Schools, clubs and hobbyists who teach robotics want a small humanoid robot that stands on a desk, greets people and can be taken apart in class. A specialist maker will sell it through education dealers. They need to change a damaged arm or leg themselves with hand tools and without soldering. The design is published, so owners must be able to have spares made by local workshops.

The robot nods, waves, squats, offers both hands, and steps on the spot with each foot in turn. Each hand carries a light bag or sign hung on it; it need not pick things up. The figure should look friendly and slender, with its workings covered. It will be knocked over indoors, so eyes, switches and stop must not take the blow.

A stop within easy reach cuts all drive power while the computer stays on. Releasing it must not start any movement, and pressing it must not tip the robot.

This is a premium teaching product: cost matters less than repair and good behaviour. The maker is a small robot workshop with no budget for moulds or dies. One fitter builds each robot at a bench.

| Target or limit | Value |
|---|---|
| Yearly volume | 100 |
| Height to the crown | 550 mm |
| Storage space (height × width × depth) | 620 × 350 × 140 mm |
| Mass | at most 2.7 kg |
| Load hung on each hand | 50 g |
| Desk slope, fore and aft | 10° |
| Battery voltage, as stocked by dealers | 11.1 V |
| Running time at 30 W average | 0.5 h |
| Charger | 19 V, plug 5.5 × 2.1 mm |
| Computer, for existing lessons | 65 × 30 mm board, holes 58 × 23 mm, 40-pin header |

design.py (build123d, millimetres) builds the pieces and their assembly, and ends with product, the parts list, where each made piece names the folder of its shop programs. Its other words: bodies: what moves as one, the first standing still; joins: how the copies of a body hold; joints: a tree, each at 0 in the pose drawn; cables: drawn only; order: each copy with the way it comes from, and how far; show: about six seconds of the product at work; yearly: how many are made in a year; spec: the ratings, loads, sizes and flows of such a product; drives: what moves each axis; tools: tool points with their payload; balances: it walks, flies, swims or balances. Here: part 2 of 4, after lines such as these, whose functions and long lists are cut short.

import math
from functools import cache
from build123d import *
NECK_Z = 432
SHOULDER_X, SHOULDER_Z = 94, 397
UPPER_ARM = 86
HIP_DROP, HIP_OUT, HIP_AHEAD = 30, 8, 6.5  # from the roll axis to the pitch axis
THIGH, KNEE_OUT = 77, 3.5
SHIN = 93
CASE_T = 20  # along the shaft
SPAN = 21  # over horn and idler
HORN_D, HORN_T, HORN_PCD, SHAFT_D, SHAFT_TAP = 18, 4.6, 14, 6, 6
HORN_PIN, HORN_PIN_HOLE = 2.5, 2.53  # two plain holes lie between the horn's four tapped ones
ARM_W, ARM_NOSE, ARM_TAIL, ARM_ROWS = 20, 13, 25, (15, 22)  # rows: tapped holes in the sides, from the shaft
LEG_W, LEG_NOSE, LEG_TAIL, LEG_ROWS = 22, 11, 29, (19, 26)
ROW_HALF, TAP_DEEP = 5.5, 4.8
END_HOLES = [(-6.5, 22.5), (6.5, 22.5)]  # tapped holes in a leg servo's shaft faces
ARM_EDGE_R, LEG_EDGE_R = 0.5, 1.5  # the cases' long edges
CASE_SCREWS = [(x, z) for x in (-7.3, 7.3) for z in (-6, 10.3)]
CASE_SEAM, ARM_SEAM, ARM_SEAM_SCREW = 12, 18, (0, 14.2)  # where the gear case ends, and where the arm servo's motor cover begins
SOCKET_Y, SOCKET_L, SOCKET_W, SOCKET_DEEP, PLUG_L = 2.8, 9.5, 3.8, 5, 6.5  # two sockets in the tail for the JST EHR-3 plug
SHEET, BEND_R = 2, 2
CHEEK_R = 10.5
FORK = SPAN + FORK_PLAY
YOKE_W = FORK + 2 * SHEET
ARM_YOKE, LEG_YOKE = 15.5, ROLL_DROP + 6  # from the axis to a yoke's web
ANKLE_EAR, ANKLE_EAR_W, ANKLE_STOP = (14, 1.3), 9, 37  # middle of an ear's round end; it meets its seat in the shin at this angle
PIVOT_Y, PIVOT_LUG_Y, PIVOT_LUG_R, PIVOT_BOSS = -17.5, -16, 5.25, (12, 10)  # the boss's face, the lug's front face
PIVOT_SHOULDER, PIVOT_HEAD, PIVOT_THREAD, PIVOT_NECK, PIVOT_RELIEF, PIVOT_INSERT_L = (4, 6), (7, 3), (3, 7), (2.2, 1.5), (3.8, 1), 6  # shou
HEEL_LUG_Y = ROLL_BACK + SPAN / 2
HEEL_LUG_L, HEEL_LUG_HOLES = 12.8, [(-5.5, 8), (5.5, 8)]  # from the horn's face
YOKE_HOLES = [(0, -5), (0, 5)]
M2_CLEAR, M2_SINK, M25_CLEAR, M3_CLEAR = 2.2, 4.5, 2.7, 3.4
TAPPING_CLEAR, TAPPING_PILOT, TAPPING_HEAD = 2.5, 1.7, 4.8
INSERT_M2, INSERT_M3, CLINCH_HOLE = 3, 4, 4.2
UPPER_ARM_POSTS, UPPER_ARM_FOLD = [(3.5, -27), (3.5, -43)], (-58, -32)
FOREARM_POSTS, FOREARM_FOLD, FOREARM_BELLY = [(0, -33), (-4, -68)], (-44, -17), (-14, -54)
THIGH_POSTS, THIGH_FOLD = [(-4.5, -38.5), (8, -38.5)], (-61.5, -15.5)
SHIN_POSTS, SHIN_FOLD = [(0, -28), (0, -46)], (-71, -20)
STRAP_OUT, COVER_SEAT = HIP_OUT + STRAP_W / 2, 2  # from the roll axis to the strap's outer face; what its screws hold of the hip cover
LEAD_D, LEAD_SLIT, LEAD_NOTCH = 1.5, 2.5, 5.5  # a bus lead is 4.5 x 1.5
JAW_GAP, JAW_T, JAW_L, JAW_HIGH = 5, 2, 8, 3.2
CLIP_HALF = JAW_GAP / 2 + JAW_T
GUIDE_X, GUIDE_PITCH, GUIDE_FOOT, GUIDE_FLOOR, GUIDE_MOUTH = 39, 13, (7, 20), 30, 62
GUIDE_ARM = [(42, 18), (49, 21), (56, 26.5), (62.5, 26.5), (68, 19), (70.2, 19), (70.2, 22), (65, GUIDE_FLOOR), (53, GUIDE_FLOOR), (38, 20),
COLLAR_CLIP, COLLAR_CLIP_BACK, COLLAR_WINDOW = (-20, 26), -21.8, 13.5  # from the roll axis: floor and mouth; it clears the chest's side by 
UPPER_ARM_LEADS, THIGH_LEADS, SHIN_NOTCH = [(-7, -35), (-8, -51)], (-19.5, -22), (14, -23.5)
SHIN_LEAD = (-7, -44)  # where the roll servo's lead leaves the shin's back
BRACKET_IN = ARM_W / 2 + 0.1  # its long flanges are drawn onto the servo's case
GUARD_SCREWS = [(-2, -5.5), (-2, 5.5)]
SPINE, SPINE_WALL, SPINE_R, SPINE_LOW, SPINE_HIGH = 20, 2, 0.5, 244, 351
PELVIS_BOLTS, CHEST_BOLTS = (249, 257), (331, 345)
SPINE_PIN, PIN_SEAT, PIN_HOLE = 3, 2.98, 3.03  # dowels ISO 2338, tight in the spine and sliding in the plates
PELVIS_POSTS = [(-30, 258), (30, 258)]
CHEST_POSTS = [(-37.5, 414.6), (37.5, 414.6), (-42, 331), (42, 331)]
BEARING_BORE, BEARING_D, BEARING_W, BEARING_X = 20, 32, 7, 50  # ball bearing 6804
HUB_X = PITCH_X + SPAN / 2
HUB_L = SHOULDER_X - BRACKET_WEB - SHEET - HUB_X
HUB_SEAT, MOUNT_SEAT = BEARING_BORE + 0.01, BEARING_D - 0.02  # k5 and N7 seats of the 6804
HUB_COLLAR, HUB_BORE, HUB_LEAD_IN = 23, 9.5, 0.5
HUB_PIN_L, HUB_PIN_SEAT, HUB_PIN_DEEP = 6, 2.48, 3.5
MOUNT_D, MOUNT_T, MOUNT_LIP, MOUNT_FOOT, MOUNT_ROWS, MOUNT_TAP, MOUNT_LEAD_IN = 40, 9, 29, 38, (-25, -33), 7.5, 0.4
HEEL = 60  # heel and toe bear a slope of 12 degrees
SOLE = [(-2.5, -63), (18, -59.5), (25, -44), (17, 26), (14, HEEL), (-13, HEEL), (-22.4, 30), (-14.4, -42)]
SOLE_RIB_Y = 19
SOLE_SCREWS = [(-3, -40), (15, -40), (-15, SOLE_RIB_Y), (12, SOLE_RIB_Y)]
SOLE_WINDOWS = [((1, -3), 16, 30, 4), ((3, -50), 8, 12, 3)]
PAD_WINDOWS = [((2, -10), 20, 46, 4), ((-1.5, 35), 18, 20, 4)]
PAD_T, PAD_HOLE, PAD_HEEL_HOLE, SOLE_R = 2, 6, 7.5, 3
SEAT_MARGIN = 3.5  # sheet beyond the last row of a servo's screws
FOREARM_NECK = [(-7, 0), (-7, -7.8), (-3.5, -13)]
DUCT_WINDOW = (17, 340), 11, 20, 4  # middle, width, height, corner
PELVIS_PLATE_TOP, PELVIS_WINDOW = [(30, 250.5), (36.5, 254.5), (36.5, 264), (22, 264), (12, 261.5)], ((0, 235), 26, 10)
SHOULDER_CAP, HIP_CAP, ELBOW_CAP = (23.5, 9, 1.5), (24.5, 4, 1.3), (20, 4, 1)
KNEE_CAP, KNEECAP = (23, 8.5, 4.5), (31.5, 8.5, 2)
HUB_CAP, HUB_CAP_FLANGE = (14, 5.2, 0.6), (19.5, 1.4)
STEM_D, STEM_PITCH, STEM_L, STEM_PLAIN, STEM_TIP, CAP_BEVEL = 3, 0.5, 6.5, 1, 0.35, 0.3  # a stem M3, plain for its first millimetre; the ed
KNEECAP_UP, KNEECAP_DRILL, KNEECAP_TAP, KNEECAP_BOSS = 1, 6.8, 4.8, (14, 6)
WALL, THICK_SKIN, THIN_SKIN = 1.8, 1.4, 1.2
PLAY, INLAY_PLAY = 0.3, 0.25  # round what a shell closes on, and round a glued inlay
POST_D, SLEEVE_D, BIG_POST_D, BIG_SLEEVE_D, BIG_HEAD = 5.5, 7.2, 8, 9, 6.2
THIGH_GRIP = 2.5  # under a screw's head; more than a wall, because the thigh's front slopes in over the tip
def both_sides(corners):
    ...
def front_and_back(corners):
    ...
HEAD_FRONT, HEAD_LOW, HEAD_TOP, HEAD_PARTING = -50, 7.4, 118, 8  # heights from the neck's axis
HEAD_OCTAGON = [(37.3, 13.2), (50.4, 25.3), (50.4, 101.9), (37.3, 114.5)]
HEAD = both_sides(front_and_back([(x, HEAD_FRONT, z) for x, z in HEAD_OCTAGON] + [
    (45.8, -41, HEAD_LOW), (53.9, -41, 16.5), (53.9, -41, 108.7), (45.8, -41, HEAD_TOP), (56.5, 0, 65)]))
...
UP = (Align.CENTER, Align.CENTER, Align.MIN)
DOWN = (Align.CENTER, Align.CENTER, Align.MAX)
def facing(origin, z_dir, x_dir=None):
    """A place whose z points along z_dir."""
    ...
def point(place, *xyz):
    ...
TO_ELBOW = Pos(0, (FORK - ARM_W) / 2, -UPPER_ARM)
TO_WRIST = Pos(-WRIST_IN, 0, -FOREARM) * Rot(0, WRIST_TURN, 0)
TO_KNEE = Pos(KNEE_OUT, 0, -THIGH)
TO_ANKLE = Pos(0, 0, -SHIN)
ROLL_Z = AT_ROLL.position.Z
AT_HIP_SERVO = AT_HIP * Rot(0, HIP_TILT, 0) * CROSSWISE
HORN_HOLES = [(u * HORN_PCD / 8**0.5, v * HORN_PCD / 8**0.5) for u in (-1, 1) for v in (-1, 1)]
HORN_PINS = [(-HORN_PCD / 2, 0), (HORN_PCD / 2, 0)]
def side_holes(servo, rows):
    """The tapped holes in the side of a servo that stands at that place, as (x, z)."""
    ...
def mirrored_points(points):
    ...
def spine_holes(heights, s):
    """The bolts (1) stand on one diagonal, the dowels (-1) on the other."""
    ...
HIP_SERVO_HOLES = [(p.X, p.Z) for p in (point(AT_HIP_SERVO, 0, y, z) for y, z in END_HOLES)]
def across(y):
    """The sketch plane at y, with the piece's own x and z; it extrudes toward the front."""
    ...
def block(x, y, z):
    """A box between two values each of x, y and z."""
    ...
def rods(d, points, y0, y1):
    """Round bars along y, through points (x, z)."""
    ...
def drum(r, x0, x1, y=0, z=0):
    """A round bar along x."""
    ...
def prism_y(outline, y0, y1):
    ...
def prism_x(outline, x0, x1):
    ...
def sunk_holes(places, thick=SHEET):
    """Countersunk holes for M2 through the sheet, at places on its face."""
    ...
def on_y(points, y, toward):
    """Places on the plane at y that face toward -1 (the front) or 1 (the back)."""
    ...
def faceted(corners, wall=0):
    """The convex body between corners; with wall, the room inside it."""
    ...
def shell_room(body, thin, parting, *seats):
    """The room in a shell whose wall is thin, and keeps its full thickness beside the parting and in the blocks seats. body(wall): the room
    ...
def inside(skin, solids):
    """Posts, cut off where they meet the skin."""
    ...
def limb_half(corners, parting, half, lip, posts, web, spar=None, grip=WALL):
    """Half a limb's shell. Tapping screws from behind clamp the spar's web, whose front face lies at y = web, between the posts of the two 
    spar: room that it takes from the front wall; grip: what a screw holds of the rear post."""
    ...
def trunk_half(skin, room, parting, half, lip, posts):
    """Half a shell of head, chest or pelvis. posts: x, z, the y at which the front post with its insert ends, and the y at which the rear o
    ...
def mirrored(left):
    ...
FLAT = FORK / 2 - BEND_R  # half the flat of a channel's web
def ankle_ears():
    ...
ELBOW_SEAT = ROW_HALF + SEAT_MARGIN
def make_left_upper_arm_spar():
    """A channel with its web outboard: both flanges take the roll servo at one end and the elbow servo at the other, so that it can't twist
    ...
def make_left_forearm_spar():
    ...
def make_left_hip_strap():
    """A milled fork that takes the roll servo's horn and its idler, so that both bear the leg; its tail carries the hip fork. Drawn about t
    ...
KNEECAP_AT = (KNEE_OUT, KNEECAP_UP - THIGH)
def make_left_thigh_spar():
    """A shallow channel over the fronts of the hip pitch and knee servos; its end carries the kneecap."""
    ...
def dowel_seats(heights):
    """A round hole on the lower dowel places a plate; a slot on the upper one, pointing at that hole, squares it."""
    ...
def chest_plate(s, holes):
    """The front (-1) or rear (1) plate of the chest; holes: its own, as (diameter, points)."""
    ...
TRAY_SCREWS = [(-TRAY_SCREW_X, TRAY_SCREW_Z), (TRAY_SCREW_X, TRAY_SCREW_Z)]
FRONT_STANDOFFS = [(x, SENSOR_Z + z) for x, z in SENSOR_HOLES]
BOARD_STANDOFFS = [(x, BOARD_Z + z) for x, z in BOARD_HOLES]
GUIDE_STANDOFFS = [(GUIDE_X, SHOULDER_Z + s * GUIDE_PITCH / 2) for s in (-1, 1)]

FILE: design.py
REAR_STANDOFFS = BOARD_STANDOFFS + [(x, COMPUTER_Z + z) for x, z in COMPUTER_HOLES] + mirrored_points(GUIDE_STANDOFFS)


def make_front_chest_plate():
    return chest_plate(-1, [(BIG_POST_D + 2 * PLAY, CHEST_POSTS), (CLINCH_HOLE, TRAY_SCREWS + FRONT_STANDOFFS)])


def make_rear_chest_plate():
    return chest_plate(1, [(M3_CLEAR, CHEST_POSTS), (CLINCH_HOLE, REAR_STANDOFFS)])


def pelvis_plate(s, post_hole):
    corners = [point(AT_HIP_SERVO, 0, y, z) for y, z in ((LEG_W / 2 - 0.5, LEG_TAIL), (LEG_W / 2 - 0.5, 18.5), (0.5 - LEG_W / 2, 18.5), (0.5 - LEG_W / 2, 24))]
    with BuildPart() as part:
        with BuildSketch(across(s * CASE_T / 2)) as plate:
            Polygon(*mirrored_points([(p.X, p.Z) for p in corners] + PELVIS_PLATE_TOP), align=None)
            fillet(plate.vertices(), 1.2)
            if s < 0:
                with Locations(PELVIS_WINDOW[0]):
                    SlotOverall(*PELVIS_WINDOW[1:], mode=CUT)
            else:
                with Locations(*mirrored_points([LEG_SOCKET_AT])):
                    Rectangle(*(size + PLAY for size in LEG_SOCKET), mode=CUT)
            for d, points in ((M3_CLEAR, spine_holes(PELVIS_BOLTS, 1)), (post_hole, PELVIS_POSTS)):
                with Locations(*points):
                    Circle(d / 2, mode=CUT)
            add(dowel_seats(PELVIS_BOLTS), mode=CUT)
        extrude(amount=-s * SHEET)
        add(sunk_holes(on_y(mirrored_points(HIP_SERVO_HOLES), s * (CASE_T / 2 + SHEET), s)), mode=CUT)
    return part.part


def make_front_pelvis_plate():
    return pelvis_plate(-1, BIG_POST_D + 2 * PLAY)


def make_rear_pelvis_plate():
    return pelvis_plate(1, M3_CLEAR)


def make_spine():
    with BuildPart() as part:
        with BuildSketch(Plane.XY.offset(SPINE_LOW)):
            RectangleRounded(SPINE, SPINE, SPINE_R)
            Rectangle(SPINE - 2 * SPINE_WALL, SPINE - 2 * SPINE_WALL, mode=CUT)
        extrude(amount=SPINE_HIGH - SPINE_LOW)
        for heights in (PELVIS_BOLTS, CHEST_BOLTS):
            add(rods(M3_CLEAR, spine_holes(heights, 1), -SPINE, SPINE) + rods(PIN_SEAT, spine_holes(heights, -1), -SPINE, SPINE), mode=CUT)
    return part.part


HEEL_SCREWS = [(x, y + HEEL_LUG_Y - HIP_AHEAD) for x, y in HEEL_LUG_HOLES]


def sole(inset, thickness, hole, heel_hole, windows=()):
    with BuildPart() as part:
        with BuildSketch() as outline:
            Polygon(*SOLE, align=None)
            offset(amount=-inset, kind=Kind.INTERSECTION)
            fillet(outline.vertices(), SOLE_R)
            with Locations(*SOLE_SCREWS):
                Circle(hole / 2, mode=CUT)
            with Locations(*HEEL_SCREWS):
                Circle(heel_hole / 2, mode=CUT)
            for middle, *size in windows:
                with Locations(middle):
                    RectangleRounded(*size, mode=CUT)
        extrude(amount=thickness)
    return part.part


def make_sole_plate():
    return sole(WALL + PLAY, SHEET, TAPPING_CLEAR, M3_CLEAR, SOLE_WINDOWS)


def make_sole_pad():
    return sole(PLAY, PAD_T, PAD_HOLE, PAD_HEEL_HOLE, PAD_WINDOWS)


def make_shoulder_hub():
    """Runs in the shoulder bearing, centred on the horn by two dowels."""
    collar = BEARING_X - HUB_X
    with BuildPart() as part:
        Cylinder(HUB_COLLAR / 2, collar, align=UP)
        Cylinder(HUB_SEAT / 2, HUB_L, align=UP)
        chamfer(part.edges().filter_by(GeomType.CIRCLE).sort_by(Axis.Z)[-1], HUB_LEAD_IN)
        Cylinder(HUB_BORE / 2, HUB_L, align=UP, mode=CUT)
        with Locations(*HORN_HOLES):
            Cylinder(M2_CLEAR / 2, HUB_L, align=UP, mode=CUT)
        with Locations(*[(y, x) for x, y in HORN_PINS]):
            Cylinder(HUB_PIN_SEAT / 2, HUB_PIN_DEEP + 1, align=UP, mode=CUT)
    return part.part


def make_bearing_mount():
    """Stands between the chest plates on its foot; the bearing goes in from z = 0, up to the lip."""
    with BuildPart() as part:
        with BuildSketch() as outline:
            Circle(MOUNT_D / 2)
            Rectangle(ARM_W, MOUNT_FOOT, align=(Align.CENTER, Align.MAX))
            fillet(outline.vertices().filter_by(lambda v: -MOUNT_D / 2 < v.Y < -1), 3.5)
        extrude(amount=MOUNT_T)
        Cylinder(MOUNT_SEAT / 2, BEARING_W, align=UP, mode=CUT)
        Cone(MOUNT_SEAT / 2 + MOUNT_LEAD_IN, MOUNT_SEAT / 2, MOUNT_LEAD_IN, align=UP, mode=CUT)
        Cylinder(MOUNT_LIP / 2, MOUNT_T, align=UP, mode=CUT)
        for y in MOUNT_ROWS:  # drilled through, and tapped M3 from both sides
            add(drum(1.25, -ARM_W / 2, ARM_W / 2, y, MOUNT_T / 2), mode=CUT)
            add([drum(1.5, x, x + MOUNT_TAP, y, MOUNT_T / 2) for x in (-ARM_W / 2, ARM_W / 2 - MOUNT_TAP)], mode=CUT)
    return part.part


# ---- Caps
def cap(size, flange=None, domed=False):
    """Covers the horn screws. Its stem is screwed through the cheek into the end of the shaft, with which it turns."""
    d, high, edge = size
    rim, rim_high = flange or (d, high)
    with BuildPart() as part:
        Cylinder(d / 2, high, align=UP)
        (fillet if domed else chamfer)(part.edges().filter_by(GeomType.CIRCLE).sort_by(Axis.Z)[-1], edge)
        if flange:
            Cylinder(rim / 2, rim_high, align=UP)
        chamfer(part.edges().filter_by(GeomType.CIRCLE).sort_by(Axis.Z)[0], CAP_BEVEL)
        Cylinder(STEM_D / 2, STEM_L, align=DOWN)
        chamfer(part.edges().filter_by(GeomType.CIRCLE).sort_by(Axis.Z)[0], STEM_TIP)
    return part.part


def make_shoulder_cap():
    return cap(SHOULDER_CAP)


def make_hip_cap():
    return cap(HIP_CAP)


def make_elbow_cap():
    return cap(ELBOW_CAP)


def make_knee_side_cap():
    return cap(KNEE_CAP, domed=True)


def make_hub_cap():
    return cap(HUB_CAP, HUB_CAP_FLANGE)


def make_kneecap():
    """A disc on a boss, which is tapped M2."""
    (d, high, edge), (boss, boss_high) = KNEECAP, KNEECAP_BOSS
    with BuildPart() as part:
        with BuildSketch(Plane.XZ):
            Polygon((1, 0), (boss / 2, 0), (boss / 2, boss_high), (d / 2, boss_high), (d / 2, high - edge), (d / 2 - edge, high), (0, high),
                    (0, KNEECAP_DRILL), (0.8, KNEECAP_DRILL - 0.5), (0.8, KNEECAP_TAP), (1, KNEECAP_TAP), align=None)
        revolve(axis=Axis.Z)
    return part.part


# ---- Head, drawn about the neck's axis
FACE_SCREWS = [(FACE_SCREW_R * math.cos(a), FACE_SCREW_R * math.sin(a)) for a in map(math.radians, (90, 210, 330))]
HEAD_SCREWS = [(x, z, HEAD_PARTING - LUG_T * (z < FACE_Z), HEAD_PARTING) for x, z in HEAD_POSTS]


@cache
def head_room():
    return shell_room(lambda wall: faceted(HEAD, wall), THICK_SKIN, HEAD_PARTING, block((-60, 60), (HEAD_FRONT, FACE_BACK + WALL), (0, 120)))


def head_half(half):
    with BuildPart() as part:
        add(trunk_half(faceted(HEAD), head_room(), HEAD_PARTING, half, HEAD_TONGUE, HEAD_SCREWS))
        neck = YOKE_W / 2 + NECK_CHEEK_T + 0.5
        add(block((-neck, neck), NECK_OPENING, (0, HEAD_LOW + 2 * WALL + 1)), mode=CUT)
    return part.part

def make_head_front():
    with BuildPart() as part:
        add(head_half(-1))
        with Locations((0, STOP_Y, HEAD_TOP)):  # the rear half's dish lies here
            Cylinder(DISH_R + WALL + PLAY, 2 * WALL, align=DOWN, mode=CUT)
        with BuildSketch(across(FACE_BACK)):  # the wall of the face's recess, with three bosses
            with Locations((0, FACE_Z)):
                Circle(FACE_R + WALL)
                with Locations(*FACE_SCREWS):
                    Circle(3.2)
        extrude(amount=FACE_BACK - HEAD_FRONT - 1)
        add(rods(2 * FACE_R, [(0, FACE_Z)], HEAD_FRONT, FACE_BACK), mode=CUT)
        add(rods(TAPPING_PILOT, [(x, FACE_Z + z) for x, z in FACE_SCREWS], FACE_BACK - 7.3, FACE_BACK), mode=CUT)
        for (x0, z0), (x1, z1) in zip(mirrored_points(HEAD_OCTAGON), mirrored_points(HEAD_GROOVE_ENDS)):  # a V groove from each corner
            run = Vector(x1 - x0, 0, z1 - z0)
            with BuildSketch(Plane(Vector(x0, HEAD_FRONT, z0) - run * 0.1, x_dir=(0, 1, 0), z_dir=run)):
                Rectangle(HEAD_GROOVE, HEAD_GROOVE, rotation=45)
            extrude(amount=1.2 * run.length, mode=CUT)
        chin = Plane((0, HEAD_FRONT, HEAD_OCTAGON[0][1]), (1, 0, 0), (0, HEAD_LOW - HEAD_OCTAGON[0][1], -9))
        with BuildSketch(chin):  # the chin panel's outline
            Polygon(*mirrored_points(CHIN_PANEL[0]), align=None)
            Polygon(*mirrored_points(CHIN_PANEL[1]), align=None, mode=CUT)
        extrude(amount=-0.4, mode=CUT)
        with BuildSketch(chin):  # openings for loudspeaker and microphone
            with Locations(CHIN_SLOT):
                SlotOverall(*CHIN_SLOT_SIZE)
            with Locations(CHIN_PINHOLE):
                Circle(CHIN_PINHOLE_D / 2)
        extrude(amount=-WALL - 1, mode=CUT)
    return part.part


def make_head_rear():
    """Carries the whole dish of the stop button"""
    floor, rim = HEAD_TOP - DISH_DEEP, DISH_R + WALL
    with BuildPart() as part:
        add(head_half(1))
        with Locations((0, STOP_Y, HEAD_TOP)):
            Cylinder(DISH_R, 2 * WALL, align=DOWN, mode=CUT)
        with BuildSketch(across(STOP_Y)):
            Polygon((STOP_D / 2 + 0.1, floor - WALL), (DISH_FLOOR_R + WALL * 0.7, floor - WALL), (rim, HEAD_TOP - WALL), (rim, HEAD_TOP), (DISH_R - 0.1, HEAD_TOP),
                    (DISH_FLOOR_R, floor), (STOP_BOSS / 2, floor), (STOP_BOSS / 2, STOP_Z), (STOP_D / 2 + 0.1, STOP_Z), align=None)
        revolve(axis=Axis((0, STOP_Y, 0), (0, 0, 1)))
    return part.part


def eye_plane(s):
    """The facet round an eye, from the middle of the face."""
    return Plane((s * EYE_X, NOSE[1] + EYE_SLOPE * (EYE_X + EYE_Z - NOSE[2]), EYE_Z), (1, s * EYE_SLOPE, 0), (s * EYE_SLOPE, -1, EYE_SLOPE))


def eye_shape(play):
    """A disc round a smiling arch."""
    spots = mirrored_points(EYE_ARCH)
    with BuildSketch() as arch:
        with BuildLine():
            for k in range(0, len(spots), 2):
                ThreePointArc(spots[k - 1], spots[k], spots[k + 1])
        make_face()
        if play:
            offset(amount=play)
    with BuildSketch() as eye:
        Circle(EYE_D / 2 - play)
        add(arch.sketch, mode=CUT)
    return eye.sketch


def mouth_shape(play):
    with BuildSketch() as mouth:
        SlotArc(Edge.make_three_point_arc(*MOUTH), MOUTH_W - 2 * play)
    return mouth.sketch


def face_ear():
    root, tip = FACE_R - 6, FACE_SCREW_R + FACE_EAR_R
    with BuildSketch() as ear:
        Polygon((root, -FACE_EAR_ROOT / 2), (FACE_R - 1, -FACE_EAR_ROOT / 2), (tip, -FACE_EAR_R), (tip, FACE_EAR_R), (FACE_R - 1, FACE_EAR_ROOT / 2), (root, FACE_EAR_ROOT / 2), align=None)
        fillet(ear.vertices().group_by(Axis.X)[-1], FACE_EAR_R)
    return ear.sketch


def make_face_plate():
    with BuildPart() as part:
        add(faceted(FACE))
        add([faceted(BROW), faceted(MUZZLE), faceted(CHEEK), mirrored(faceted(CHEEK))])
        add(rods(2 * (FACE_R - PLAY), [(0, 0)], -60, FACE_BACK), mode=Mode.INTERSECT)
        with BuildSketch(across(FACE_BACK)):  # flange, with a flat over the head carrier
            Circle(FACE_R + WALL)
            Circle(FACE_R - 3, mode=CUT)
            with Locations((0, -FACE_R)):
                Rectangle(FACE_R, FACE_R, align=(Align.CENTER, Align.MAX), mode=CUT)
        extrude(amount=-WALL)
        with BuildSketch(across(FACE_BACK)):  # three ears that widen into it
            with PolarLocations(0, 3, 90):
                add(face_ear())
            Circle(FACE_R - 3, mode=CUT)
        extrude(amount=-FACE_EAR_T)
        add(rods(TAPPING_CLEAR, FACE_SCREWS, FACE_BACK, FACE_BACK + FACE_EAR_T), mode=CUT)
        for s in (-1, 1):
            with BuildSketch(eye_plane(s).offset(-EYE_SUNK)):
                add(eye_shape(0))
            extrude(amount=EYE_SUNK + 0.2, mode=CUT)
        with BuildSketch(across(MOUTH_FLOOR)):
            add(mouth_shape(0))
        extrude(amount=4, mode=CUT)
        add(inside(faceted(FACE).moved(Pos(0, EYE_SUNK + THICK_SKIN, 0)), rods(2 * (FACE_R - 4), [(0, 0)], HEAD_FRONT, FACE_BACK)), mode=CUT)  # hollow behind
    return part.part


def make_eye():
    with BuildPart() as part:
        extrude(eye_shape(INLAY_PLAY), amount=EYE_T)
    return part.part


def make_mouth():
    with BuildPart() as part:
        extrude(mouth_shape(INLAY_PLAY), amount=MOUTH_T, dir=(0, 0, 1))
    return part.part


def make_neck_cheek():
    """Covers the horn screws. One screw holds it, and its top lies under the head carrier, so that it can't turn."""
    with BuildPart() as part:
        with BuildSketch():
            Circle(CHEEK_R)
            Rectangle(2 * CHEEK_R, ARM_YOKE + SHEET - PLAY, align=(Align.CENTER, Align.MIN))
        extrude(amount=NECK_CHEEK_T)
        chamfer(part.faces().sort_by(Axis.Z)[-1].edges(), 0.8)
        with Locations((0, 0, NECK_CHEEK_T)):
            CounterBoreHole(M3_CLEAR / 2, BIG_HEAD / 2, NECK_CHEEK_T - NECK_CHEEK_SEAT)
    return part.part


CARRIER_Z = ARM_YOKE + SHEET


def make_head_carrier():
    """Lies on the neck yoke, holds loudspeaker, microphone and audio module, and is clamped between the head's halves"""
    lugs = HEAD_POSTS[:2]
    with BuildPart() as part:
        with BuildSketch(Plane.XY.offset(CARRIER_Z)):
            with Locations((0, 0.5)):
                RectangleRounded(72, 21, 3)
            with Locations((0, SPEAKER_Y)):
                Circle(SPEAKER_D / 2 + 1.8)
            Polygon((0, -5), (8, -37), (MIC_AT[0] + 5, -37), (MIC_AT[0] + 5, -5), align=None)
            with Locations(AUDIO_AT):
                RectangleRounded(7, AUDIO[1], 3)
        extrude(amount=CARRIER_T)
        with BuildSketch(across(HEAD_PARTING)):
            with Locations((0, lugs[0][1] - 1)):
                RectangleRounded(2 * lugs[1][0] + 9, 11, 4)
            with Locations(*lugs):
                Circle(M3_CLEAR / 2, mode=CUT)
        extrude(amount=LUG_T)
        with Locations(Pos(0, 0, CARRIER_Z)):
            with Locations(*YOKE_HOLES):
                Cylinder(4, 7, align=UP)
                Cylinder(INSERT_M3 / 2, 5.5, align=UP, mode=CUT)
            with Locations(*[(AUDIO_AT[0] + x, AUDIO_AT[1] + y) for x, y in AUDIO_HOLES]):
                Cylinder(POST_D / 2, AUDIO_SEAT, align=UP)
                Cylinder(TAPPING_PILOT / 2, AUDIO_SEAT, align=UP, mode=CUT)
            for at, d, port in (((0, SPEAKER_Y), SPEAKER_D, SPEAKER_D - 4), (MIC_AT, MIC_D, 3)):
                with Locations(at):
                    Cylinder(port / 2, CARRIER_T, align=UP, mode=CUT)
                    with Locations((0, 0, 1.5)):
                        Cylinder(d / 2 + INLAY_PLAY, CARRIER_T, align=UP, mode=CUT)
    return part.part


# ---- Trunk, drawn where it stands
def roof(z, slope, down):
    """All that lies under a ridge (1) or over a valley (-1) from front to back at height z."""
    return prism_y([(0, z), (80, z - down * 80 * slope), (80, z - down * 60), (-80, z - down * 60), (-80, z - down * 80 * slope)], -60, 60)


@cache
def chest_body(wall):
    (floor_x, floor), (top_x, top) = NECK_SCOOP[1:3]
    with BuildPart() as body:
        add(faceted(CHEST, wall))
        add(roof(CHEST_HEM + wall, CHEST_HEM_SLOPE, 1), mode=CUT)
        add(prism_y(mirrored_points([(floor_x + wall * 0.6, floor - wall), (top_x + wall * 1.2, top)]), -60, 60), mode=CUT)
    return body.part


def on_rear_plate(posts):
    return [(x, z, ARM_W / 2, ARM_W / 2 + SHEET) for x, z in posts]


def spine_room():
    half = SPINE / 2 + PLAY
    return block((-half, half), (-half, half), (PELVIS_BOLTS[0], CHEST_BOLTS[0]))


@cache
def chest_room():
    """The wall stays full behind the strokes, round the main switch and under the neck."""
    (x, z), reach = MAIN_AT, FENDER[1] / 2 + 2
    return shell_room(chest_body, THICK_SKIN, 0, block(STROKE_BACKING[0], (-60, 0), STROKE_BACKING[1]),
                      block((x - reach, x + reach), (CHEST_BACK - 3, CHEST_BACK), (z - reach, z + reach)), block((-28, 28), (-24, 24), (CHEST_TONGUE[1], NECK_Z)))


def chest_half(half):
    with BuildPart() as part:
        add(trunk_half(chest_body(0), chest_room(), 0, half, CHEST_TONGUE, on_rear_plate(CHEST_POSTS)))
        add(inside(block((-40, 40), (0, half * 40), (400, 440)), faceted(NECK_SEAT)))
        if half > 0:
            add([faceted(NECK_FLARE), mirrored(faceted(NECK_FLARE))])
        add(block((-CASE_T / 2 - 0.5, CASE_T / 2 + 0.5), (-ARM_W / 2 - SHEET - 0.3, 16), (410, 425)), mode=CUT)
        add(drum(CHEEK_R + 1.2, -20.7, 20.7, 0, NECK_Z), mode=CUT)
        add([drum(SHOULDER_COLLAR_R + 1, x, x + 10, 0, SHOULDER_Z) for x in (-75, 65)], mode=CUT)
        add(spine_room(), mode=CUT)
    return part.part


def make_chest_front():
    with BuildPart() as part:
        add(chest_half(-1))
        add(block(STROKE_BACKING[0], (STROKE_FLOOR - 1.4, STROKE_FLOOR + 1.4), STROKE_BACKING[1]))
        for stroke in STROKES:  # carved, with sloping flanks
            middle = [(min(values) + max(values)) / 2 for values in zip(*stroke)]
            floor = [tuple(m + (v - m) * share for v, m, share in zip(corner, middle, STROKE_NARROWS)) for corner in stroke]
            for y, corners in ((STROKE_FACE, stroke), (STROKE_FLOOR, floor)):
                with BuildSketch(across(y)):
                    Polygon(*corners, align=None)
            loft(ruled=True, mode=CUT)
    return part.part


def make_chest_rear():
    jack_x, *jack = JACK_AT
    with BuildPart() as part:
        add(chest_half(1))
        with BuildSketch(across(CHEST_BACK)):
            with Locations(MAIN_AT):
                Rectangle(MAIN_CUT[1], MAIN_CUT[0])
            with Locations(*VENTS):
                SlotOverall(VENT_L, VENT_W, rotation=90)
        extrude(amount=WALL + 0.5, mode=CUT)
        with BuildSketch(across(CHEST_BACK)):
            with Locations(MAIN_AT):
                with GridLocations(FENDER_PITCH, 0, 2, 1):
                    SlotOverall(FENDER[1], FENDER[0], rotation=90)
        extrude(amount=-FENDER_HIGH)
        add(inside(chest_body(0), drum(JACK_BOSS / 2, jack_x - WALL, 80, *jack)))
        add([drum(JACK_NICHE / 2, jack_x, 80, *jack), drum(JACK_D / 2 + 0.1, jack_x - WALL, jack_x, *jack)], mode=CUT)
        for s in (-1, 1):  # slots that close over the lead guides
            add(block((s * BEARING_X, s * 80), (SHOULDER_COLLAR_R - 1, GUIDE_FLOOR + JAW_HIGH + PLAY), (SHOULDER_Z - CLIP_HALF - PLAY, SHOULDER_Z + CLIP_HALF + PLAY)), mode=CUT)
    return part.part


def jaws():
    """Two ribs with round ends on a floor at z = 0; a lead lies between them along x, and leaves them at x = 0."""
    with BuildPart() as ribs:
        with BuildSketch():
            with Locations((-JAW_L / 2, 0)):
                with GridLocations(0, JAW_GAP + JAW_T, 1, 2):
                    RectangleRounded(JAW_L, JAW_T, 0.9)
        extrude(amount=JAW_HIGH)
    return ribs.part


def make_lead_guide():
    """Holds an arm's lead on the frame, leads it out of the chest over a round shoulder, and fills the shell's slot. Drawn at the height of the shoulder's axis"""
    seat = ARM_W / 2 + STANDOFF_L
    with BuildPart() as part:
        with BuildSketch() as arm:
            Polygon(*GUIDE_ARM, align=None)
            fillet(arm.vertices().filter_by(lambda v: v.X > GUIDE_MOUTH and v.Y == GUIDE_FLOOR), 4.5)
        extrude(amount=CLIP_HALF, both=True)
        chamfer(part.edges().filter_by(lambda e: e.center().X > GUIDE_MOUTH + 1 and e.center().Y > GUIDE_FLOOR - 4.5 and abs(e.center().Z) > CLIP_HALF - 0.1), 0.8)
        add(jaws().moved(facing((GUIDE_MOUTH, GUIDE_FLOOR, 0), (0, 1, 0))))
        with BuildSketch(across(seat)):
            with Locations((GUIDE_X, 0)):
                RectangleRounded(*GUIDE_FOOT, 3)
        extrude(amount=-SHEET)
        screws = [(x, z - SHOULDER_Z) for x, z in GUIDE_STANDOFFS]
        add(rods(M25_CLEAR, screws, seat, seat + SHEET) + rods(POST_D, screws, seat + SHEET, GUIDE_FLOOR), mode=CUT)
    return part.part


def make_board_shield():
    """Insulates the power board's underside from the spine's bolts. Its duct takes the pack's wires through both chest plates and holds their socket,
    so that board, shield and socket come out as one. Drawn where it stands"""
    middle, wide, high, corner = DUCT_WINDOW
    low, top = BOARD_Z - BOARD_W / 2, BOARD_STANDOFFS[-1][1] + SHIELD_COLLAR / 2 + 0.5
    with BuildPart() as part:
        with BuildSketch(across(SHIELD_Y)):
            with Locations((0, (low + top) / 2)):
                RectangleRounded(BOARD_L, top - low, BOARD_R)
        extrude(amount=-SHIELD_T)
        add(rods(SHIELD_COLLAR, BOARD_STANDOFFS, ARM_W / 2 + SHEET, ARM_W / 2 + STANDOFF_L))
        add(rods(CLINCH_HOLE + PLAY, BOARD_STANDOFFS, 0, 20), mode=CUT)
        with BuildSketch(across(SHIELD_Y)):
            with Locations(middle):
                RectangleRounded(wide - 2 * PLAY, high - 2 * PLAY, corner - PLAY)
        extrude(amount=SHIELD_Y - DUCT_END)
        with BuildSketch(across(XT30_Y)):  # the socket's seat, with a shoulder behind it
            with Locations(middle):
                Rectangle(XT30[1] + INLAY_PLAY, XT30[0] + INLAY_PLAY)
        extrude(amount=XT30_Y - DUCT_END, mode=CUT)
        with BuildSketch(across(XT30_Y)):
            with Locations(middle):
                RectangleRounded(*DUCT_BORE)
        extrude(amount=XT30_Y - SHIELD_Y - SHIELD_T, mode=CUT)
    return part.part


def waist_ring(corners, end):
    """A hollow barrel, keyed on the square spine; end(wall) is the room that chest or pelvis takes from it."""
    with BuildPart() as room:
        add(faceted(corners, THIN_SKIN))
        add(end(THIN_SKIN), mode=CUT)
    with BuildPart() as part:
        add(faceted(corners))
        add(end(0), mode=CUT)
        add(room.part, mode=CUT)
        add(spine_room(), mode=CUT)
    return part.part


def vee(z, slope, toward):
    """What lies over (1) or under (-1) a ridge or valley at height z, as far as a waist ring reaches."""
    return prism_y([(0, z), (40, z - toward * 40 * slope), (0, z + toward * 40), (-40, z - toward * 40 * slope)], -40, 40)


def make_upper_waist_ring():
    corners = [(x, y, WAIST_Z + z) for x, y, z in WAIST] + front_and_back([(0, -17, CHEST_HEM + 1)])
    return waist_ring(corners, lambda wall: vee(CHEST_HEM - wall, CHEST_HEM_SLOPE, 1))


def make_lower_waist_ring():
    corners = [(x, y, WAIST_Z - WAIST_H + z) for x, y, z in WAIST] + both_sides(front_and_back([(14, -12, PELVIS_DIP - 1)]))
    return waist_ring(corners, lambda wall: vee(PELVIS_DIP + wall, PELVIS_SLOPE, -1))


@cache
def pelvis_body(wall):
    with BuildPart() as body:
        add(faceted(WING, wall))
        mirror(about=Plane.YZ)
        add(faceted(CROTCH, wall))
        if wall:
            add(block((-13, 13), (-21, 21), (237, PELVIS_DIP - wall - 0.1)))
        y, z = PANEL_Y - wall, PANEL_TOP + wall * math.tan(math.radians(22.5))
        add(prism_x([(y, 200), (y, z), (y + 20, z + 20), (y + 20, 200)], -70, 70), mode=CUT)  # the sockets' panel
    return body.part


def pelvis_half(half):
    with BuildPart() as windows:
        add(block((-CASE_T / 2 - SHEET - 0.3, CASE_T / 2 + SHEET + 0.3), (-LEG_W / 2 - 0.3, LEG_W / 2 + 0.3), (0, LEG_TAIL + 6)).moved(AT_HIP_SERVO))
        mirror(about=Plane.YZ)
    with BuildPart() as part:
        add(trunk_half(pelvis_body(0), shell_room(pelvis_body, THIN_SKIN, 0), 0, half, PELVIS_TONGUE, on_rear_plate(PELVIS_POSTS)))
        add(windows.part, mode=CUT)
        add(spine_room(), mode=CUT)
        if half > 0:
            add(block((-PANEL_HALF, PANEL_HALF), (PANEL_Y - WALL, PANEL_Y), (PANEL_LOW, PANEL_TOP)))  # the panel's corners show under the hip servos
            with BuildSketch(across(PANEL_Y)):
                with Locations(*mirrored_points([LEG_SOCKET_AT])):
                    Rectangle(*(size + 2 * PLAY for size in LEG_SOCKET))
            extrude(amount=WALL, mode=CUT)
    return part.part


def make_pelvis_front():
    return pelvis_half(-1)


def make_pelvis_rear():
    return pelvis_half(1)


def make_battery_guard():
    """Closes over the battery on the front chest plate, at z = 0. It holds no wire, and lifts off when its two screws are out"""
    (long, high), deep = BATTERY_ROOM, BATTERY[1] + FOAM[2]
    with BuildPart() as part:
        Box(long + 2 * TRAY_WALL, high + 2 * TRAY_WALL, deep + TRAY_WALL, align=UP)
        with BuildSketch():
            with Locations((0, TRAY_SCREW_Z - BATTERY_Z)):
                SlotCenterToCenter(2 * TRAY_SCREW_X, 8.5)
                with GridLocations(2 * TRAY_SCREW_X, 0, 2, 1):
                    Circle(M3_CLEAR / 2, mode=CUT)
        extrude(amount=TRAY_FLANGE)
        Box(long, high, deep, align=UP, mode=CUT)
        add(block((-long, 0), BATTERY_NOTCH, (0, deep - 3)), mode=CUT)
        with BuildSketch():
            with GridLocations(TRAY_WINDOW_PITCH, 0, 2, 1):
                RectangleRounded(*TRAY_WINDOW)
        extrude(amount=deep + 5, mode=CUT)
    return part.part


# ---- Arm
def make_shoulder_guard():
    """A hood on the shoulder bracket; the arm lifts between its cheeks."""
    seat = BRACKET_IN + SHEET
    with BuildPart() as swept:
        with BuildSketch(Plane.XY):
            Polygon(*[(x, -y) for x, y in GUARD_ROOM], *reversed(GUARD_ROOM), align=None)
        revolve(axis=Axis.Y)
        add(prism_y([(-20, -30), (40, -30), (40, 30), *GUARD_ROOF, (4.5, seat), (-20, seat)], -30, 30), mode=Mode.INTERSECT)
    pocket = inside(faceted(GUARD, WALL), block((GUARD_POCKET, 30), (-GUARD_ROOM[0][1], GUARD_ROOM[0][1]), (seat, 30)))
    with BuildPart() as part:
        add(faceted(GUARD))
        add([swept.part, pocket], mode=CUT)
        add(rods(SHOULDER_CAP[0] + 1.4, [(0, 0)], -30, -CASE_T / 2 - 0.5) + rods(SHOULDER_CAP[0] + 1.4, [(0, 0)], CASE_T / 2 + 0.5, 30), mode=CUT)
        with Locations(*on_y([(0, 0)], -GUARD_FACE, -1), *on_y([(0, 0)], GUARD_FACE, 1)):  # the bevel round the cap
            Cone(SHOULDER_CAP[0] / 2, SHOULDER_CAP[0] / 2 + 0.7 + GUARD_BEVEL, 0.7 + GUARD_BEVEL, align=DOWN, mode=CUT)
        add(block((-20, 0), (-30, 30), (-20, seat)), mode=CUT)
        with Locations(*[(x, y, seat) for x, y in GUARD_SCREWS]):
            Cylinder(INSERT_M2 / 2, 5, align=UP, mode=CUT)
    return part.part


def make_shoulder_collar():
    """Closes the chest's opening round the shoulder bracket. The arm's lead and its splice are tied between the jaws on its back."""
    (inner, outer, end), (floor, mouth) = SHOULDER_COLLAR, COLLAR_CLIP
    seat, root = BRACKET_IN + SHEET, SHOULDER_COLLAR_R - 0.8
    with BuildPart() as part:
        add(drum(SHOULDER_COLLAR_R, inner, end))
        chamfer(part.edges().filter_by(GeomType.CIRCLE).sort_by(Axis.X)[-1], 0.8)
        add(block((outer, end), (-20, 20), (-seat, seat)), mode=CUT)
        add(block((inner, outer), (-CASE_T / 2 - PLAY, CASE_T / 2 + PLAY), (-seat, seat)), mode=CUT)
        add(block((inner, outer), (0, COLLAR_WINDOW), (-5.5, 5.5)), mode=CUT)  # way of the lead
        add(block((-ARM_ROWS[0] - M2_SINK / 2 - 0.5, end), (-8.3, 8.3), (-20, 20)), mode=CUT)
        for s in (-1, 1):
            with Locations(*[facing((-ARM_ROWS[1], y, s * COLLAR_SEAT), (0, 0, s)) for y in (-ROW_HALF, ROW_HALF)]):
                Cylinder(M2_SINK / 2, 4, align=UP, mode=CUT)
                Cone(M2_CLEAR / 2, M2_SINK / 2, (M2_SINK - M2_CLEAR) / 2, align=DOWN, mode=CUT)
                Cylinder(M2_CLEAR / 2, 4, align=DOWN, mode=CUT)
        with BuildSketch() as clip:
            Polygon((inner, COLLAR_WINDOW), (floor, COLLAR_WINDOW), (floor, mouth + 1.5), (COLLAR_CLIP_BACK, mouth + 1.5), (COLLAR_CLIP_BACK, root), (inner, root), align=None)
            fillet(clip.vertices().group_by(Axis.X)[-1].sort_by(Axis.Y)[0], 4)
            fillet(clip.vertices().group_by(Axis.X)[-1].sort_by(Axis.Y)[-1], 1.5)
        extrude(amount=CLIP_HALF, both=True)
        add(jaws().moved(facing((floor, mouth, 0), (1, 0, 0))))
    return part.part


def servo_room(servo, width, tail, front=0, back=0):
    """The room of a servo, and of the web on its front or back."""
    return block((-CASE_T / 2 - PLAY, CASE_T / 2 + PLAY), (-width / 2 - front - PLAY, width / 2 + back + PLAY), (0, tail + 1)).moved(servo)


def channel_room(x0, x1, z):
    """The room of a leg spar's channel, whose flanges' outer faces lie at x0 and x1; it is open to the back, so that the shell draws off."""
    front = -LEG_W / 2 - SHEET
    with BuildPart() as room:
        add(block((x0 - PLAY, x1 + PLAY), (front - PLAY, THIGH_PARTING), z))
        fillet(room.edges().filter_by(Axis.Z).group_by(Axis.Y)[0], SHEET + BEND_R)
    return room.part

def upper_arm_half(half):
    elbow = TO_ELBOW.position
    spar = block((-ELBOW_SEAT - PLAY, CHEEK_R + PLAY), (-YOKE_W / 2 - PLAY, 0), (ARM_ROWS[1] - UPPER_ARM - SEAT_MARGIN - PLAY, UPPER_ARM_FOLD[0] + 7))
    with BuildPart() as part:
        add(limb_half(UPPER_ARM_SKIN, 0, half, UPPER_ARM_TONGUE, UPPER_ARM_POSTS, FORK / 2, spar))
        add(inside(faceted(UPPER_ARM_SKIN), block((-20, 20), (0, half * 20), (elbow.Z, elbow.Z + 14))))
        add(rods(SHOULDER_CAP[0] + 1.2, [(0, 0)], -30, 30), mode=CUT)
        add(rods(2 * ARM_NOSE + 2, [(0, 0)], -YOKE_W / 2 - PLAY, YOKE_W / 2 + PLAY), mode=CUT)
        add(block((-20, CHEEK_R + 0.5), (-YOKE_W / 2 - PLAY, YOKE_W / 2 + PLAY), (-ARM_NOSE - 0.4, 0)), mode=CUT)
        add(prism_y(UPPER_ARM_RELIEF, -30, 30), mode=CUT)
        add(servo_room(TO_ELBOW, ARM_W, ARM_TAIL, back=SHEET), mode=CUT)
        add(block((-CASE_T / 2 - PLAY, CASE_T / 2 + PLAY), (-30, 0), (elbow.Z, elbow.Z + 15)), mode=CUT)
        add(drum(CHEEK_R + 1, -30, 30, elbow.Y, elbow.Z), mode=CUT)
        if half > 0:
            add([block((-30, x + LEAD_NOTCH / 2), (0, 30), (z - LEAD_SLIT / 2, z + LEAD_SLIT / 2)) for x, z in UPPER_ARM_LEADS], mode=CUT)
    return part.part


@cache
def make_left_upper_arm_front():
    return upper_arm_half(-1)


@cache
def make_left_upper_arm_rear():
    return upper_arm_half(1)


def forearm_half(half):
    back, neck = ARM_W / 2 - BEND_R + 0.3, [(y - 0.3, z and z - PLAY) for y, z in FOREARM_NECK]
    with BuildPart() as part:
        add(limb_half(FOREARM_SKIN, 0, half, FOREARM_TONGUE, FOREARM_POSTS, ARM_W / 2))
        add(drum(CHEEK_R + 0.6, -30, 30), mode=CUT)
        add(block((-CASE_T / 2 - 0.7, CASE_T / 2 + 0.7), (-30, 30), (-ARM_NOSE - 1.6, 0)), mode=CUT)
        add(prism_x([(back, 0), *neck, (neck[-1][0], -20), (back, -20)], -YOKE_W / 2 - PLAY, YOKE_W / 2 + PLAY), mode=CUT)
        add(servo_room(TO_WRIST, ARM_W, ARM_TAIL, back=SHEET), mode=CUT)
        if half > 0:
            add(block((-LEAD_NOTCH, LEAD_NOTCH), (ARM_W / 2 - 1, 14), (FOREARM_FOLD[1] + PLAY, -ARM_NOSE - 1.6)))  # a lip keeps the wrist's lead off the spar's edge
    return part.part


@cache
def make_left_forearm_front():
    return forearm_half(-1)


@cache
def make_left_forearm_rear():
    return forearm_half(1)


def finger_section(station, toward=None, shift=0, shrink=0):
    """The corners of a finger's section, moved by shift toward another station and drawn in by shrink."""
    outer, inner, half = Vector(station[0]), Vector(station[1]), station[2] - shrink
    if toward:
        outer, inner = (p + (Vector(q) - p).normalized() * shift for p, q in zip((outer, inner), toward))
    side = (inner - outer).normalized()
    outer, inner = outer + side * shrink, inner - side * shrink
    bevel = min(2.2, (inner - outer).length / 4)
    return front_and_back([(p.X, y, p.Y) for p, y in ((outer, half * 0.6), (outer + side * bevel, half), (inner - side * bevel * 0.6, half), (inner, half * 0.7))])


@cache
def finger_seam():
    (x0, z0), (x1, z1) = FINGER_ROOT
    with BuildPart() as seam:
        add(prism_y([(x0, z0), (x1, z1), (x1, z1 - 2 * FINGER_GROOVE), (x0, z0 - 2 * FINGER_GROOVE)], -20, 20))
        add([faceted(PALM, FINGER_GROOVE), faceted(finger_section(FINGER[0]) + finger_section(FINGER[1]), FINGER_GROOVE)], mode=CUT)
    return seam.part


def claw_room():
    """The hollow in one side of the palm and in its finger's first link, open under the yoke to let the powder out"""
    seat = -ARM_YOKE - SHEET
    with BuildPart() as room:
        add([faceted(PALM, WALL), faceted(finger_section(FINGER[0], FINGER[1], -3 * WALL) + finger_section(FINGER[1]), WALL)])
        add(block((-30, CLAW_RIB / 2), (-20, 20), (-70, 0)), mode=CUT)
        add([block((-30, 30), (-20, 20), (seat, 0)), block((FLAT, 30), (-20, 20), (seat - WALL, 0))], mode=CUT)
    return room.part


def make_claw():
    """A rigid claw; the lines across its fingers are grooves. It carries as a hook does: a handle of 12 to 26 mm lies on both fingertips, a loop hangs on one."""
    with BuildPart() as part:
        for k, (near, far) in enumerate(zip(FINGER, FINGER[1:])):
            add(faceted(finger_section(near, far, FINGER_GROOVE * (k > 0)) + finger_section(far, near, FINGER_GROOVE * (k < 2))))
            if k < 2:
                add(faceted(finger_section(far, near, 2, 0.9) + finger_section(far, FINGER[k + 2], 2, 0.9)))
        add(faceted(WRIST_LUG))
        add(drum(CHEEK_R, 0, 25), mode=CUT)
        mirror(about=Plane.YZ)
        add(faceted(PALM))
        add([finger_seam(), mirrored(finger_seam()), claw_room(), mirrored(claw_room())], mode=CUT)
        add(block((-YOKE_W / 2 - PLAY, YOKE_W / 2 + PLAY), (-CHEEK_R - PLAY, CHEEK_R + PLAY), (-ARM_YOKE - SHEET, 0)), mode=CUT)
        with Locations(*[(x, y, -ARM_YOKE - SHEET) for x, y in YOKE_HOLES]):
            Cylinder(INSERT_M3 / 2, 5.5, align=DOWN, mode=CUT)
    return part.part


# ---- Leg
@cache
def make_left_hip_cover():
    with BuildPart() as pockets:  # over and under the rib of its screws
        add([block((0, 30), (-FORK / 2, YOKE_W / 2), z) for z in COVER_POCKETS])
        add(faceted(HIP_COVER, THICK_SKIN), mode=Mode.INTERSECT)
    with BuildPart() as part:
        add(faceted(HIP_COVER))
        add(pockets.part, mode=CUT)
        add(rods(HIP_CAP[0] + 1, [(0, 0)], -30, 30), mode=CUT)
        add(prism_y([(STRAP_OUT, -20), (STRAP_OUT, CHEEK_R + PLAY), (7.2, CHEEK_R + PLAY), (-2, 22.5), (-20, 22.5), (-20, -20)], -YOKE_W / 2 - PLAY, YOKE_W / 2 + PLAY), mode=CUT)
        add(block((-20, STRAP_OUT), (0, 30), (-20, CHEEK_R + PLAY)), mode=CUT)  # the hip strap
        add(drum(THIGH_SWING_R, -10, 30, -HIP_AHEAD, -HIP_DROP), mode=CUT)  # the thigh's upper edge swings here
        for _, y in YOKE_HOLES:
            add([drum(M3_CLEAR / 2, STRAP_OUT, 30, y), drum(BIG_HEAD / 2, STRAP_OUT + COVER_SEAT, 30, y)], mode=CUT)  # its two screws
    return part.part


def thigh_half(half):
    fork = YOKE_W / 2 + 1
    with BuildPart() as part:
        spar = channel_room(-YOKE_W / 2, KNEE_OUT + YOKE_W / 2, (THIGH_FOLD[0] - 0.5, THIGH_FOLD[1] + 0.5))
        add(limb_half(THIGH_SKIN, THIGH_PARTING, half, THIGH_TONGUE, THIGH_POSTS, -LEG_W / 2 - SHEET, spar, THIGH_GRIP))
        add(block((-fork, fork), HIP_FORK_ROOM, (-2, 20)), mode=CUT)
        add(drum(LEG_NOSE + 0.6, -fork, fork), mode=CUT)
        add(servo_room(TO_KNEE, LEG_W, LEG_TAIL, front=SHEET), mode=CUT)
        add(drum(KNEE_CAP[0] / 2 + 0.8, -40, 40, 0, -THIGH), mode=CUT)
        add(rods(KNEECAP[0] + 1, [KNEECAP_AT], -30, 0), mode=CUT)
        add(prism_y([(KNEE_OUT + x, z) for x, z in mirrored_points(KNEECAP_NOTCH)], -30, -LEG_W / 2), mode=CUT)
        if half > 0:
            add(block((KNEE_OUT - 3, KNEE_OUT + 3), (0, LEG_W / 2 + 3), (-THIGH, LEG_TAIL - THIGH)), mode=CUT)  # the lead's way to the shin
            add(block((-LEAD_NOTCH / 2, LEAD_NOTCH / 2), (LEG_W / 2, 40), (THIGH_LEADS[1] - LEAD_D, 0)), mode=CUT)  # the leads' way in from the hip
    return part.part


@cache
def make_left_thigh_front():
    return thigh_half(-1)


@cache
def make_left_thigh_rear():
    return thigh_half(1)


def shin_half(half):
    with BuildPart() as part:
        spar = channel_room(-YOKE_W / 2, YOKE_W / 2, (SHIN_FOLD[0] - 0.5, SHIN_POSTS[1][1]))
        add(limb_half(SHIN_SKIN, 0, half, SHIN_TONGUE, SHIN_POSTS, -LEG_W / 2 - SHEET, spar))
        add(inside(faceted(SHIN_SKIN), block((-20, 20), (0, half * 30), (-SHIN, SHIN_FOLD[0] - 4))))  # a solid hem for the ankle's stops
        add(drum(KNEE_CAP[0] / 2 + 0.8, -40, 40), mode=CUT)
        add(block((-YOKE_W / 2 - PLAY, YOKE_W / 2 + PLAY), (-LEG_W / 2 - SHEET - 1, 6.5), (-13, 0)), mode=CUT)
        add(block((-CASE_T / 2 - 1, CASE_T / 2 + 1), (0, 30), (-18.5, 0)), mode=CUT)  # the knee servo folds in here
        add(block((-SHIN_NOTCH[0] / 2, SHIN_NOTCH[0] / 2), (0, 30), (SHIN_NOTCH[1], 0)), mode=CUT)  # and its lead lies free here
        add(rods(KNEECAP[0] + 2, [(0, KNEECAP_UP)], -30, 0), mode=CUT)
        add(servo_room(TO_ANKLE, LEG_W, LEG_TAIL, front=SHEET), mode=CUT)
        for s in (-1, 1):  # seats for the ears of the ankle's yoke
            with BuildSketch(Plane.YZ.offset(s * CASE_T / 2)):
                with Locations(Pos(0, -SHIN) * Rot(0, 0, half * ANKLE_STOP)):
                    add(ankle_ears())
            extrude(amount=s * 2 * SHEET, mode=CUT)
        if half > 0:
            with BuildSketch(across(0)):  # a window that passes the roll servo's plug
                with Locations(SHIN_LEAD):
                    RectangleRounded(LEAD_NOTCH, SOCKET_L + 1.5, 1)
            extrude(amount=-30, mode=CUT)
    return part.part


@cache
def make_left_shin_front():
    return shin_half(-1)


@cache
def make_left_shin_rear():
    return shin_half(1)


@cache
def make_left_foot():
    """A shoe, open below. Its toe cap holds the pivot of the ankle's roll; behind the cap, yoke and servo roll over a low rim. Drawn on the floor under the ankle."""
    floor, pivot, (boss_w, boss_l) = PAD_T + SHEET, PIVOT_Y - HIP_AHEAD, PIVOT_BOSS
    horn, lug = HEEL_LUG_Y - HIP_AHEAD, CHEEK_R + 2 * PLAY
    skin = faceted(FOOT)
    with BuildPart() as ribs:
        add(block((-30, 30), (TOE_CAP_END - WALL, TOE_CAP_END), (floor, 30)))
        add(block((-PIVOT_NICHE - WALL, PIVOT_NICHE + WALL), (pivot - WALL, TOE_CAP_END), (floor, 30)))
        add(block((-boss_w / 2, boss_w / 2), (pivot - boss_l, pivot), (floor, 30)))
        add(block((0, WALL), (-70, pivot), (floor, 30)))
        add(block((-30, 30), (SOLE_RIB_Y - WALL / 2, SOLE_RIB_Y + WALL / 2), (floor, SOLE_RIB)))
        for x, y in SOLE_SCREWS:
            with Locations((x, y, floor)):
                Cylinder(3, 25 if y < TOE_CAP_END else SOLE_RIB - floor, align=UP)
    with BuildPart() as part:
        add(skin)
        add(faceted(FOOT, THICK_SKIN), mode=CUT)
        with BuildSketch():
            Polygon(*SOLE, align=None)
            offset(amount=-WALL, kind=Kind.INTERSECTION)
        extrude(amount=floor, mode=CUT)
        add(block((-30, 30), (TOE_CAP_END, HEEL), (SHOE_RIM, 30)), mode=CUT)
        add(block((-SHOE_OPENING, SHOE_OPENING), (TOE_CAP_END, horn + SHEET + 1), (floor + 2, 30)), mode=CUT)
        add(block((-lug, lug), (horn, HEEL + 1), (HEEL_NOTCH, 30)), mode=CUT)  # the heel lug goes in here
        add(inside(skin, ribs.part))
        add(block((-PIVOT_NICHE, PIVOT_NICHE), (pivot, TOE_CAP_END), (floor + 3, 30)), mode=CUT)
        add(rods(INSERT_M3, [(0, ROLL_Z)], pivot - PIVOT_THREAD[1] - 1, pivot), mode=CUT)
        with Locations(*[(x, y, floor) for x, y in SOLE_SCREWS]):
            Cylinder(TAPPING_PILOT / 2, 5.5, align=UP, mode=CUT)
    return part.part


# ---- The right side's own pieces
def make_right_upper_arm_spar():
    return mirrored(make_left_upper_arm_spar())


def make_right_forearm_spar():
    return mirrored(make_left_forearm_spar())


def make_right_hip_strap():
    return mirrored(make_left_hip_strap())


def make_right_thigh_spar():
    return mirrored(make_left_thigh_spar())


def make_right_upper_arm_front():
    return mirrored(make_left_upper_arm_front())


def make_right_upper_arm_rear():
    return mirrored(make_left_upper_arm_rear())


def make_right_forearm_front():
    return mirrored(make_left_forearm_front())


def make_right_forearm_rear():
    return mirrored(make_left_forearm_rear())


def make_right_hip_cover():
    return mirrored(make_left_hip_cover())


def make_right_thigh_front():
    return mirrored(make_left_thigh_front())


def make_right_thigh_rear():
    return mirrored(make_left_thigh_rear())


def make_right_shin_front():
    return mirrored(make_left_shin_front())


def make_right_shin_rear():
    return mirrored(make_left_shin_rear())


def make_right_foot():
    return mirrored(make_left_foot())


# ---- Bought parts
def servo_case(width, nose, tail, edge, rows, end_holes=(), seam=None):
    with BuildPart() as case:
        with BuildSketch(Plane.YZ) as side:
            Circle(nose)
            Rectangle(width, 2 * nose, mode=Mode.INTERSECT)
            Rectangle(width, tail, align=(Align.CENTER, Align.MIN))
            chamfer(side.vertices().group_by(Axis.Y)[-1], 1)
        extrude(amount=CASE_T / 2, both=True)
        with BuildSketch():
            RectangleRounded(CASE_T, width, edge)
        extrude(amount=tail + 1, both=True, mode=Mode.INTERSECT)
        add(drum(SHAFT_D / 2 + 0.05, -CASE_T, CASE_T), mode=CUT)
        for s in (-1, 1):
            with Locations(facing((s * CASE_T / 2, 0, 0), (s, 0, 0))):
                Cylinder(HORN_D / 2 + 0.3, HORN_T - 0.2, align=DOWN, mode=CUT)
            add(rods(2, side_holes(Pos(), rows), s * width / 2, s * (width / 2 - TAP_DEEP)), mode=CUT)
            add([drum(1, *sorted((s * CASE_T / 2, s * (CASE_T / 2 - TAP_DEEP))), y, z) for y, z in end_holes], mode=CUT)
            with Locations(*on_y(CASE_SCREWS + [ARM_SEAM_SCREW] if seam else [(x, z) for x, z in CASE_SCREWS if z > 0], s * width / 2, s)):  # the case's own screws
                Cylinder(1.5, 0.7, align=DOWN, mode=CUT)
                Cylinder(1.1, 0.7, align=DOWN)
            with BuildSketch(Plane.XY.offset(tail)):
                with Locations((0, s * SOCKET_Y)):
                    add(socket_shape())
            extrude(amount=-SOCKET_DEEP, mode=CUT)
        for z in [CASE_SEAM, seam] if seam else [CASE_SEAM]:
            with BuildSketch(Plane.XY.offset(z)):
                Rectangle(CASE_T + 2, width + 2)
                Rectangle(CASE_T - 0.8, width - 0.8, mode=CUT)
            extrude(amount=0.6, mode=CUT)
    return case.part


def socket_shape():
    """Two corners are cut off, as the key."""
    x, y = SOCKET_L / 2, SOCKET_W / 2
    return Face(Wire.make_polygon([(-x, -y), (x, -y), (x, y - 1), (x - 1, y), (1 - x, y), (-x, y - 1)]))


def make_arm_servo_case():
    return servo_case(ARM_W, ARM_NOSE, ARM_TAIL, ARM_EDGE_R, ARM_ROWS, seam=ARM_SEAM)


def make_leg_servo_case():
    return servo_case(LEG_W, LEG_NOSE, LEG_TAIL, LEG_EDGE_R, LEG_ROWS, END_HOLES)


def make_servo_output():
    """The shaft with its horn and its idler disc: four M2, two dowel holes and a central M3 in each."""
    with BuildPart() as output:
        add(drum(SHAFT_D / 2, 0, SPAN / 2))
        add(drum(HORN_D / 2, SPAN / 2 - HORN_T, SPAN / 2))
        chamfer(output.edges().filter_by(GeomType.CIRCLE).sort_by(Axis.X)[-1], 0.4)
        add([drum(1, SPAN / 2 - HORN_T, SPAN / 2, y, z) for y, z in HORN_HOLES] + [drum(1.5, SPAN / 2 - SHAFT_TAP, SPAN / 2)], mode=CUT)
        add([drum(HORN_PIN_HOLE / 2, SPAN / 2 - HORN_T, SPAN / 2, y, z) for y, z in HORN_PINS], mode=CUT)
        mirror(about=Plane.YZ)
    return output.part


def make_bus_plug():
    with BuildPart() as plug:
        with BuildSketch():
            add(socket_shape())
            offset(amount=0.01, kind=Kind.INTERSECTION)
        extrude(amount=PLUG_L)
    return plug.part


def make_leg_socket():
    """It snaps into its plate from inside; the plate's outer face lies at z = 0."""
    wide, high = LEG_SOCKET
    with BuildPart() as part:
        with Locations((0, 0, LEG_SOCKET_OUT)):
            Box(wide, high, LEG_SOCKET_L, align=DOWN)
            Box(*LEG_PLUG_NOSE, align=DOWN, mode=CUT)
        with Locations((0, 0, -SHEET)):
            Box(wide + 4, high, 1.2, align=DOWN)
        add([prism_y([(s * wide / 2, 0), (s * (wide / 2 + 0.6), 0), (s * wide / 2, 2)], -2, 2) for s in (-1, 1)])  # snap wedges
    return part.part


def make_leg_plug():
    """Its shoulder lies at z = 0."""
    (wide, high), (nose_w, nose_h, nose_l) = LEG_SOCKET, LEG_PLUG_NOSE
    with BuildPart() as part:
        Box(wide, high, LEG_PLUG_L - nose_l, align=UP)
        Box(nose_w + 0.02, nose_h + 0.02, nose_l, align=DOWN)
        add(prism_x([(high / 2, 0), (high / 2 + 1.5, 0), (high / 2 + 2.8, 7), (high / 2, 3)], -1.7, 1.7))  # the latch's lever
    return part.part


def make_splice():
    with BuildPart() as part:
        Cylinder(SPLICE_D / 2, SPLICE_L, align=UP)
    return part.part


def screw(d, length, head, high, kind):
    """kind: "sunk", "cap", "round" or "tapping"; the shank points to -z."""
    r, tip = d / 2, 0.8 * d if kind == "tapping" else 0.12 * d
    crown = {"sunk": [(r, -high), (head / 2, 0), (0, 0)],
             "cap": [(r, 0), (head / 2, 0), (head / 2, 0.9 * high), (0.46 * head, high), (0, high)]}.get(
        kind, [(r, 0), (head / 2, 0), (head / 2, 0.4 * high), (0.3 * head, high), (0, high)])
    with BuildPart() as part:
        with BuildSketch(Plane.XZ):
            Polygon((0, -length), (0.1 * d if kind == "tapping" else r - tip, -length), (r, tip - length), *crown, align=None)
        revolve(axis=Axis.Z)
        with BuildSketch(Plane.XY.offset(crown[-1][1])):
            if kind == "tapping":
                Rectangle(d, 0.25 * d)
                Rectangle(0.25 * d, d)
            else:
                RegularPolygon((0.4 if kind == "cap" else 0.33) * d, 6, major_radius=False)
        extrude(amount=-0.55 * high, mode=CUT)
    return part.part


def ring(outer, inner, z0, z1):
    with BuildPart() as part:
        with Locations((0, 0, z0)):
            Cylinder(outer / 2, z1 - z0, align=UP)
            Cylinder(inner / 2, z1 - z0, align=UP, mode=CUT)
    return part.part


def hexagon_nut(flats, bore, z0, z1):
    with BuildPart() as part:
        with BuildSketch(Plane.XY.offset(z0)):
            RegularPolygon(flats / 2, 6, major_radius=False)
            Circle(bore / 2, mode=CUT)
        extrude(amount=z1 - z0)
    return part.part


def make_lock_nut():
    with BuildPart() as part:
        add([hexagon_nut(5.5, 3, 0, 2.4), ring(5.2, 3, 2.4, 4)])
    return part.part


def make_clinch_nut():
    with BuildPart() as part:
        add([ring(6.3, 3, 0, 1.5), ring(CLINCH_HOLE, 3, -0.9, 0)])
    return part.part


def dowel(d, length):
    with BuildPart() as part:
        Cylinder(d / 2, length, align=UP)
        chamfer(part.edges().filter_by(GeomType.CIRCLE), d / 10)
    return part.part
